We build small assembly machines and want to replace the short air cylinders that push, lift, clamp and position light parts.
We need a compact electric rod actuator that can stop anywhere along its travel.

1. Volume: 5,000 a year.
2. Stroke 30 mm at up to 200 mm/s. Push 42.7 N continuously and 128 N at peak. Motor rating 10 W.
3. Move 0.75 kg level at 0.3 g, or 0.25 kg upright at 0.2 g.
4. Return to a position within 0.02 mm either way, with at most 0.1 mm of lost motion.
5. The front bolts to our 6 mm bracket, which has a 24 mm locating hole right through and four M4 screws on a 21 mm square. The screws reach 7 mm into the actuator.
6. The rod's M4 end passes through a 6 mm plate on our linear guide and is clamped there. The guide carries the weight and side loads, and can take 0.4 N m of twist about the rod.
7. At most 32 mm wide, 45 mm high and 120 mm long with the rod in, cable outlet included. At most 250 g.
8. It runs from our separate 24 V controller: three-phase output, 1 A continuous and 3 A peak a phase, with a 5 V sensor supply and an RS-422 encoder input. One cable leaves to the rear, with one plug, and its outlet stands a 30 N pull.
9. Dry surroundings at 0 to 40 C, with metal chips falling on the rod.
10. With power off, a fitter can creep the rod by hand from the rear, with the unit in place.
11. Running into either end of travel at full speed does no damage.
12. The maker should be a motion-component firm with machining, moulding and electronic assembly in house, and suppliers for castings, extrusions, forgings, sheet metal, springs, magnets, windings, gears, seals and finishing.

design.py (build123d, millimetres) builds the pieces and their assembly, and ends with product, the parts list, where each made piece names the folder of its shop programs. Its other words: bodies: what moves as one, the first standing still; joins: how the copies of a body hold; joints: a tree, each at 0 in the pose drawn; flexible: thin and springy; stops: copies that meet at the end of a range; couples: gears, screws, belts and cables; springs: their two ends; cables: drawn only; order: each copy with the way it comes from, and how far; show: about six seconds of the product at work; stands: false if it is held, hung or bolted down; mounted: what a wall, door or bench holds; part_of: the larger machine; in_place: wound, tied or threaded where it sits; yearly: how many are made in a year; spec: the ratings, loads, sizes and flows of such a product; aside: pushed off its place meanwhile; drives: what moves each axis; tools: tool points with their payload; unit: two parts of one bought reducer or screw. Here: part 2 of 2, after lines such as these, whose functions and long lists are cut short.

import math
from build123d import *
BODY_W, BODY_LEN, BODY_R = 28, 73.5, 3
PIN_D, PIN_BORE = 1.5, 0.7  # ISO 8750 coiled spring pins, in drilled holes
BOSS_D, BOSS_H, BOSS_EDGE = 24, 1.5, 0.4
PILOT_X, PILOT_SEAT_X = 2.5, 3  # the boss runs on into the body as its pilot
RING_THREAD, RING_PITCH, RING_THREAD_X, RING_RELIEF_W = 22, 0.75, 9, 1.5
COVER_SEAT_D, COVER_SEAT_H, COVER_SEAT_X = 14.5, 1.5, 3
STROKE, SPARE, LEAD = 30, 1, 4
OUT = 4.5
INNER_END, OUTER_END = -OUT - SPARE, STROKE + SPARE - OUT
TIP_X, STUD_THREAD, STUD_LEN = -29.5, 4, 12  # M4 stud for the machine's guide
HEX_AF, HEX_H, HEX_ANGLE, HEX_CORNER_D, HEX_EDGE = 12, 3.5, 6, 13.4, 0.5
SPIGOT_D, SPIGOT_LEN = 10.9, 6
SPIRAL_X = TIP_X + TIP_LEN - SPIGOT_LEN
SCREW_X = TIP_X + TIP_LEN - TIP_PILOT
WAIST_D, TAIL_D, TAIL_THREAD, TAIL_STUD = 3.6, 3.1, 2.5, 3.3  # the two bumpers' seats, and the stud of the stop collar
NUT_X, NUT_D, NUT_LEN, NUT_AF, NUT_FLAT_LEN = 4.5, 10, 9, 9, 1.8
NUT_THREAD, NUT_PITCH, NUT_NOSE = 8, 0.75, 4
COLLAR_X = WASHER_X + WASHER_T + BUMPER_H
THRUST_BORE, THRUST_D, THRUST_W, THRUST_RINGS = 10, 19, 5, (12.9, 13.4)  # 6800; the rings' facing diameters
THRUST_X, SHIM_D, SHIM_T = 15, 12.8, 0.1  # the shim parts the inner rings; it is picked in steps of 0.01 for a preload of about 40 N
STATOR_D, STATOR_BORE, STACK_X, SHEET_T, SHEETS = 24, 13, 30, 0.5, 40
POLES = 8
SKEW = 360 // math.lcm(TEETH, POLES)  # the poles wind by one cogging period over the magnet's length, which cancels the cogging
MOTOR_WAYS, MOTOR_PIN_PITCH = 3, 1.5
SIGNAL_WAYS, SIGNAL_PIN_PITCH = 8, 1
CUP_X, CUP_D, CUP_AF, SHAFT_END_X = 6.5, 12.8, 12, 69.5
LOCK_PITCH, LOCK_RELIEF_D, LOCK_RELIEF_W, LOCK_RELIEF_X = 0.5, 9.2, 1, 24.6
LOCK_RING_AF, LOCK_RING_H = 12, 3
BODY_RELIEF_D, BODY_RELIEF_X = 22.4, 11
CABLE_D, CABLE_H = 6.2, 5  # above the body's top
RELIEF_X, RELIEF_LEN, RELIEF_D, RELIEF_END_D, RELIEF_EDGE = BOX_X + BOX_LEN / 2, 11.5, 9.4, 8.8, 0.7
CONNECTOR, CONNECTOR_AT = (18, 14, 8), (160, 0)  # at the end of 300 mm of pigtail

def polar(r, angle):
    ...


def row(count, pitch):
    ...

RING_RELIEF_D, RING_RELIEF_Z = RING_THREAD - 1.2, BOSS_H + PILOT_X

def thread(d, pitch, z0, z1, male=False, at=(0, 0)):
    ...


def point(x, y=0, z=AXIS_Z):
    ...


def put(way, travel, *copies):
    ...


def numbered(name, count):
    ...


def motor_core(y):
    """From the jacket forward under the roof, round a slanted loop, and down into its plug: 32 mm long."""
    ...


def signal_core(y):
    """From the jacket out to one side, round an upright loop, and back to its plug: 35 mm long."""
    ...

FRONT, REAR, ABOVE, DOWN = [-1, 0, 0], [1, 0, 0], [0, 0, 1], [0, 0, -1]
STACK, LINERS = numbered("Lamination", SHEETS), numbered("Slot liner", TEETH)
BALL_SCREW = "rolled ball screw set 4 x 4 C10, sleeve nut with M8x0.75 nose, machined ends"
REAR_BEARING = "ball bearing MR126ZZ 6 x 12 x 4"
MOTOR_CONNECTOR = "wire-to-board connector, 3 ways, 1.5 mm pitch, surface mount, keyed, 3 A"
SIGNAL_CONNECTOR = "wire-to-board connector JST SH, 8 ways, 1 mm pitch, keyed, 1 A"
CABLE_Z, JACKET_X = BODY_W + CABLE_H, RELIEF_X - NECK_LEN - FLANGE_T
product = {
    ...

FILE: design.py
    "pieces": {
        "Body": {"folder": "body", "material": "aluminium 6063-T6", "finish": "aluminium", "threads": [thread(RING_THREAD, RING_PITCH, PILOT_SEAT_X, BODY_RELIEF_X - RING_RELIEF_W)]},
        "Front ring": {"folder": "front_ring", "material": "stainless steel 303", "finish": "stainless steel",
                       "threads": [thread(RING_THREAD, RING_PITCH, RING_RELIEF_Z + RING_RELIEF_W, BOSS_H + RING_THREAD_X, male=True)]},
        "Rod tip": {"folder": "rod_tip", "material": "stainless steel 303", "finish": "stainless steel"},
        "Rotor shaft": {"folder": "rotor_shaft", "material": "alloy steel 42CrMo4", "finish": "steel",
                        "threads": [thread(THRUST_BORE, LOCK_PITCH, LOCK_RELIEF_X + LOCK_RELIEF_W - CUP_X, STACK_X - CUP_X, male=True)]},
        "Lock ring": {"folder": "lock_ring", "material": "free-cutting steel 11SMnPb30", "finish": "blackened steel", "threads": [thread(THRUST_BORE, LOCK_PITCH, 0, LOCK_RING_H)]},
        "Stop collar": {"folder": "stop_collar", "material": "free-cutting steel 11SMnPb30", "finish": "blackened steel"},
        "Tail guide": {"folder": "tail_guide", "material": "acetal (POM)", "finish": "white plastic"},
        "Bumper": {"folder": "bumper", "material": "TPU", "finish": "#d9912b plastic"},
        "Home bumper": {"folder": "home_bumper", "material": "TPU", "finish": "#d9912b plastic"},
        "Slot liner": {"folder": "slot_liner", "material": "PET", "finish": "white plastic"},
        "Lamination": {"folder": "lamination", "material": "electrical steel M400-50A", "finish": "steel"},
        "Insulator": {"folder": "insulator", "material": "PBT-GF30 V0", "finish": "#e8e2cf plastic"},
        "Phase board": {"folder": "phase_board", "material": "FR4", "finish": "green plastic"},
        "Rear holder": {"folder": "rear_holder", "material": "aluminium 6061-T6", "finish": "aluminium"},
        "Encoder hub": {"folder": "encoder_hub", "material": "brass C360", "finish": "brass"},
        "Encoder board": {"folder": "encoder_board", "material": "FR4", "finish": "green plastic"},
        "Rear cover": {"folder": "rear_cover", "material": "aluminium A380", "finish": "aluminium"},
        "Cable box": {"folder": "cable_box", "material": "PC-ABS V0", "finish": "#8f94a6 plastic"},
        "Strain relief": {"folder": "strain_relief", "material": "TPU", "finish": "black rubber"},
        "Ball screw": {"bought": BALL_SCREW, "material": "steel", "finish": "steel", "grams": 5, "threads": [
            thread(TAIL_THREAD, 0.45, COLLAR_X - SCREW_X, COLLAR_X - SCREW_X + TAIL_STUD, male=True)]},
        "Ball nut": {"bought": BALL_SCREW, "material": "steel", "finish": "steel", "grams": 6, "threads": [thread(NUT_THREAD, NUT_PITCH, NUT_LEN, NUT_LEN + NUT_NOSE, male=True)]},
        "Spiral cover": {"bought": "telescopic spiral spring cover 11 x 14.5, 8.5 closed, 48 free, 4 N", "material": "stainless spring steel 301", "finish": "stainless steel", "grams": 2.7, "flexible": True},
        "Winding": {"bought": "enamelled copper wire 0.3, three-phase motor winding 24 V 10 W", "material": "copper", "finish": "copper", "grams": 9},
        "Rotor magnet": {"bought": f"neodymium ring magnet N38SH 12.4 x 9 x 20, radially oriented, {POLES} poles skewed {SKEW} degrees, motor rotor", "material": "NdFeB", "finish": "nickel", "grams": 8.5},
        "Encoder ring": {"bought": "neodymium ring magnet N45H 9 x 6 x 3, magnetised across", "material": "NdFeB", "finish": "nickel", "grams": 0.8},
        "Thrust bearing inner": {"bought": "BEARING 6800"},
        "Thrust bearing outer": {"bought": "BEARING 6800"},
        "Rear bearing inner": {"bought": REAR_BEARING, "material": "steel", "finish": "steel", "grams": 0.6},
        "Rear bearing outer": {"bought": REAR_BEARING, "material": "steel", "finish": "steel", "grams": 1.1},
        "Shim": {"bought": "shim washer 10 x 12.8 x 0.1", "material": "steel", "finish": "steel", "grams": 0.04},
        "Wave washer": {"bought": "split wave washer 12.4 x 10 for a 12 mm bearing, 1.0 free, 6 N", "material": "spring steel", "finish": "blackened steel", "grams": 0.05, "flexible": True},
        "Thrust washer": {"bought": "polyamide washer DIN 433 3.2 x 6 x 0.5", "material": "PA6", "finish": "white plastic", "grams": 0.01},
        "Tip pin": {"bought": "coiled spring pin ISO 8750 1.5 x 10", "material": "stainless steel 420", "finish": "stainless steel", "grams": 0.1},
        "Key pin": {"bought": "coiled spring pin ISO 8750 1.5 x 4", "material": "stainless steel 420", "finish": "stainless steel", "grams": 0.04},
        "Lock nut": {"bought": "ISO4032 M4", "finish": "zinc steel"},
        # All M2 screws carry a nylon locking patch, which the standard's name leaves out
        "Box screw": {"bought": "ISO7045 M2x10", "finish": "nickel"},
        "Holder screw": {"bought": "ISO7045 M2x5"},
        "Board screw": {"bought": "ISO7045 M2x5"},
        "Cover screw": {"bought": "ISO10642 M2x10"},
        "Access plug": {"bought": "blanking plug for a 4.5 mm hole", "material": "rubber NBR", "finish": "black rubber", "grams": 0.1},
        "Motor socket": {"bought": MOTOR_CONNECTOR, "material": "PA6", "finish": "#efe9d6 plastic", "grams": 0.15},
        "Motor plug": {"bought": MOTOR_CONNECTOR, "material": "PA6", "finish": "white plastic", "grams": 0.1},
        "Encoder socket": {"bought": SIGNAL_CONNECTOR, "material": "PA6", "finish": "#efe9d6 plastic", "grams": 0.2},
        "Encoder plug": {"bought": SIGNAL_CONNECTOR, "material": "PA6", "finish": "white plastic", "grams": 0.1},
        "Cable connector": {"bought": "latching cable plug, 12 ways, 2 mm pitch, 3 A", "material": "PA6", "finish": "black plastic", "grams": 3},
        "Warning label": {"bought": "self-adhesive polyester label 20 x 9 x 0.1, hot-surface sign ISO 7010 W017", "material": "PET", "finish": "yellow plastic", "grams": 0.02},
    },
    "bodies": {
        "housing": ["Body-1"],
        "rotor": ["Rotor shaft-1", "Ball nut-1", *numbered("Thrust bearing inner", 2), "Shim-1", "Lock ring-1", "Rotor magnet-1", "Rear bearing inner-1", "Encoder hub-1", "Encoder ring-1"],
        "rod": ["Ball screw-1", "Rod tip-1", "Tip pin-1", "Lock nut-1", "Home bumper-1", "Thrust washer-1", "Bumper-1", "Stop collar-1", "Tail guide-1"],
    },
    "joins": [
        *[[a, b, "glue"] for a, b in zip(STACK, STACK[1:])],  # bonding varnish
        *[[sheet, "Body-1", "glue"] for sheet in STACK],
        ["Key pin-1", "Body-1", "press"],
        # The varnish in which the wound stator is dipped
        ["Insulator-1", STACK[0], "glue"], ["Insulator-2", STACK[-1], "glue"], *[[liner, "Winding-1", "glue"] for liner in LINERS],
        ["Winding-1", "Insulator-1", "tie"], ["Winding-1", "Insulator-2", "tie"],
        ["Winding-1", "Phase board-1", "solder"], ["Motor socket-1", "Phase board-1", "solder"], ["Encoder socket-1", "Encoder board-1", "solder"],
        ["Rotor magnet-1", "Rotor shaft-1", "glue"], ["Encoder hub-1", "Rotor shaft-1", "glue"], ["Encoder ring-1", "Encoder hub-1", "glue"],
        ["Rear bearing inner-1", "Rotor shaft-1", "press"],
        ["Tail guide-1", "Stop collar-1", "press"], ["Bumper-1", "Ball screw-1", "press"], ["Home bumper-1", "Ball screw-1", "press"],
        ["Tip pin-1", "Rod tip-1", "press"], ["Tip pin-1", "Ball screw-1", "press"], ["Wave washer-1", "Rear holder-1", "snap"],
        ["Access plug-1", "Rear cover-1", "snap"], ["Phase board-1", "Insulator-2", "glue"],
        ["Ball nut-1", "Rotor shaft-1", "glue"], ["Lock ring-1", "Rotor shaft-1", "glue"], ["Front ring-1", "Body-1", "glue"],
        ["Stop collar-1", "Ball screw-1", "glue"],
        *[[label, "Body-1", "glue"] for label in numbered("Warning label", 2)],
    ],
    "part_of": "assembly machine with a linear guide",
    "stands": False, "mounted": ["Body-1"],  # bolted to a bracket by its front face
    # The rod slides only once the machine's guide, clamped on the stud by the lock nut, takes the screw's torque; nothing inside keeps it from turning
    # The range runs from bumper to bumper; the controller uses the middle 30 mm.
    "joints": [
        {"name": "stroke", "type": "slide", "on": "housing", "moves": "rod", "at": point(NUT_X), "axis": FRONT, "range": [INNER_END, OUTER_END]},
        {"name": "rotor", "type": "hinge", "on": "housing", "moves": "rotor", "at": point(THRUST_X + THRUST_W), "axis": REAR},
    ],
    "stops": [
        {"joint": "stroke", "at": OUTER_END, "between": ["Thrust washer-1", "Ball nut-1"]},
        {"joint": "stroke", "at": INNER_END, "between": ["Home bumper-1", "Front ring-1"]},
    ],
    "couples": [{"follows": "rotor", "drive": "stroke", "ratio": 360 / LEAD, "between": ["Ball nut-1", "Ball screw-1"], "unit": True}],
    "springs": [{"copy": "Spiral cover-1", "from": ["housing", point(COVER_SEAT_X)], "to": ["rod", point(SPIRAL_X)]}],
    # The motor gives 0.037 N m an ampere, with the skew: 0.032 N m at 0.9 A
    # 0.032 N m x 2 pi x 0.85 / 4 mm = 42.7 N, three times that at peak; 3,000 rpm x 4 mm = 200 mm/s
    "drives": [{"joint": "stroke", "by": ["Winding-1", "Rotor magnet-1"], "rated": 42.7, "peak": 128, "speed": 200, "brake": False}],
    "tools": [{"on": "Rod tip-1", "at": point(TIP_X), "payload_kg": 0.75}],  # level, 0.25 kg upright; the machine's guide bears its weight
    # The servo drive and the stop circuit are in the separate controller (24 V, 1.3 A, 4.4 A peak); it trips on overload, and its stop input cuts the motor rail.
    # Motor rail: the controller's three-phase bridge, 24 V, 0.9 A rated, 2.7 A peak -> cores U, V, W (AWG 24) -> motor plug -> phase board -> winding.
    # Encoder rail: the controller's 5 V, 0.12 A -> one pair (AWG 28) -> encoder plug -> line driver, and a 3.3 V regulator for the angle sensor.
    # Encoder signals: A, B and Z, three RS-422 pairs (AWG 28) -> the controller's encoder input. The shield is earthed there.
    # The controller finds the poles when the servo is switched on. It homes by touching the home bumper and backing off by the spare travel.
    # Z comes once a lead, wherever the guide's clamp has turned the rod: its distance from home is stored after mounting, and trims later homings.
    # There is no brake, limit switch or fan; the stator's heat leaves through the body, and no wire moves with the rod.
    "cables": [
        {"d": CABLE_D, "finish": "black rubber", "through": [
            ["housing", point(JACKET_X, 0, CABLE_Z), REAR], ["housing", point(RELIEF_X + RELIEF_LEN + 1, 0, CABLE_Z), REAR], ["housing", point(120, 0, 27.2), [1, 0, -0.22]],
            ["housing", point(170, 9, 15), [1, 0.45, -0.3]], ["housing", point(228, 22, 5), [1, 0, -0.1]], ["housing", point(250, 2, 3.1), [0, -1, 0]], ["housing", point(230, -18, 3.1), FRONT],
            ["housing", point(*CONNECTOR_AT, 4), FRONT]]},
        *[{"d": 1, "finish": colour + " plastic", "through": motor_core(y)} for y, colour in zip(row(MOTOR_WAYS, MOTOR_PIN_PITCH), ("red", "white", "black"))],
        *[{"d": 0.6, "finish": colour + " plastic", "through": signal_core(y)}
          for y, colour in zip(row(SIGNAL_WAYS, SIGNAL_PIN_PITCH), ("red", "black", "blue", "orange", "green", "brown", "yellow", "grey"))],
    ],
    "order": [
        {"put": ["Body-1"]}, put(ABOVE, 6, "Key pin-1"),  # pressed down onto a setting plug in the stator's seat
        {"group": "stator", "steps": [
            {"put": STACK[:1]}, *[put(REAR, 5, sheet) for sheet in STACK[1:]],
            put(FRONT, 5, "Insulator-1"), put(REAR, 22, *LINERS), put(REAR, 5, "Insulator-2"), {"put": ["Winding-1"], "in_place": "wound"},
            {"group": "phase board", "steps": [{"put": ["Phase board-1"]}, put(REAR, 5, "Motor socket-1")]}, put(REAR, 5, "@phase board")]},
        put(REAR, 50, "@stator"),  # varnished, baked and tried at 500 V first
        {"group": "screw", "steps": [  # a bar through the screw's cross hole holds it while the collar is tightened
            {"put": ["Ball screw-1", "Ball nut-1"]}, put(REAR, 8, "Thrust washer-1"), put(REAR, 8, "Bumper-1"), put(REAR, 8, "Stop collar-1"), put(REAR, 8, "Tail guide-1")]},
        {"group": "rotor", "steps": [
            {"put": ["Rotor shaft-1"]}, put(REAR, 58, "Thrust bearing inner-1", "Thrust bearing outer-1"), put(REAR, 52, "Shim-1"),
            put(REAR, 52, "Thrust bearing inner-2", "Thrust bearing outer-2"), put(REAR, 48, "Lock ring-1"), put(REAR, 42, "Rotor magnet-1"), put(FRONT, 48, "@screw")]},
        # The rear bearing is pressed on while a tube can still back the rotor's cup, so that no ball takes the force
        put(FRONT, 72, "@rotor"), put(REAR, 18, "Rear bearing inner-1", "Rear bearing outer-1"), put(FRONT, 30, "Front ring-1"),
        {"group": "holder", "steps": [{"put": ["Rear holder-1"]}, put(FRONT, 6, "Wave washer-1")]}, put(REAR, 18, "@holder"),
        put(ABOVE, 8, *numbered("Holder screw", 2)),
        {"group": "encoder rotor", "steps": [{"put": ["Encoder hub-1"]}, put(REAR, 5, "Encoder ring-1")]}, put(REAR, 12, "@encoder rotor"),
        {"group": "encoder board", "steps": [{"put": ["Encoder board-1"]}, put(FRONT, 5, "Encoder socket-1")]}, put(REAR, 12, "@encoder board"),
        put(REAR, 12, *numbered("Board screw", 2)),
        # Before the cover goes on, a spindle with a reference encoder turns the rotor by its slot, and the sensor's filter, side-shaft trim, pulse count and zero are stored
        put(REAR, 10, "Rear cover-1"), put(REAR, 12, *numbered("Cover screw", 2)), put(REAR, 5, "Access plug-1"),
        put(ABOVE, 10, "Motor plug-1"), put(ABOVE, 10, "Encoder plug-1"), put(ABOVE, 10, "Strain relief-1", "Cable connector-1"),
        put(ABOVE, 14, "Cable box-1"), put(ABOVE, 14, *numbered("Box screw", 4)),
        put([0, 1, 0], 10, "Warning label-1"), put([0, -1, 0], 10, "Warning label-2"),
        put(FRONT, 12, "Home bumper-1"), put(FRONT, 20, "Spiral cover-1"), put(FRONT, 10, "Rod tip-1"),
        # The tip stops on the home bumper. The cover's narrow end is pushed back, as for greasing; the spigot lies in a vee block, and the pin follows a drift in
        {**put([0, *polar(1, 90 + HEX_ANGLE)], 14, "Tip pin-1"), "aside": {"Spiral cover-1": [SPIGOT_LEN / 2 + PIN_D, 0, 0]}},
        put(FRONT, 12, "Lock nut-1"),
    ],
    "show": [
        {"move": {"stroke": -OUT}, "seconds": 0.7}, {"move": {"stroke": STROKE - OUT - 6}, "seconds": 1.2}, {"move": {"stroke": STROKE - OUT}, "seconds": 1.3},
        {"move": {"stroke": STROKE / 2 - OUT}, "seconds": 1}, {"move": {"stroke": -OUT}, "seconds": 1}, {"move": {"stroke": 0}, "seconds": 0.8},
    ],
    "spec": {
        "grams": 200, "volts": 24, "watts": 10, "size": [None, BODY_W, 38], "mates": [["Rod tip-1", "M4"], ["Body-1", "M4"], ["Body-1", "holes 21"]],
        "loads": [{"on": "Rod tip-1", "newtons": 128, "way": way, "at": point(TIP_X)} for way in (REAR, FRONT)],
    },
}
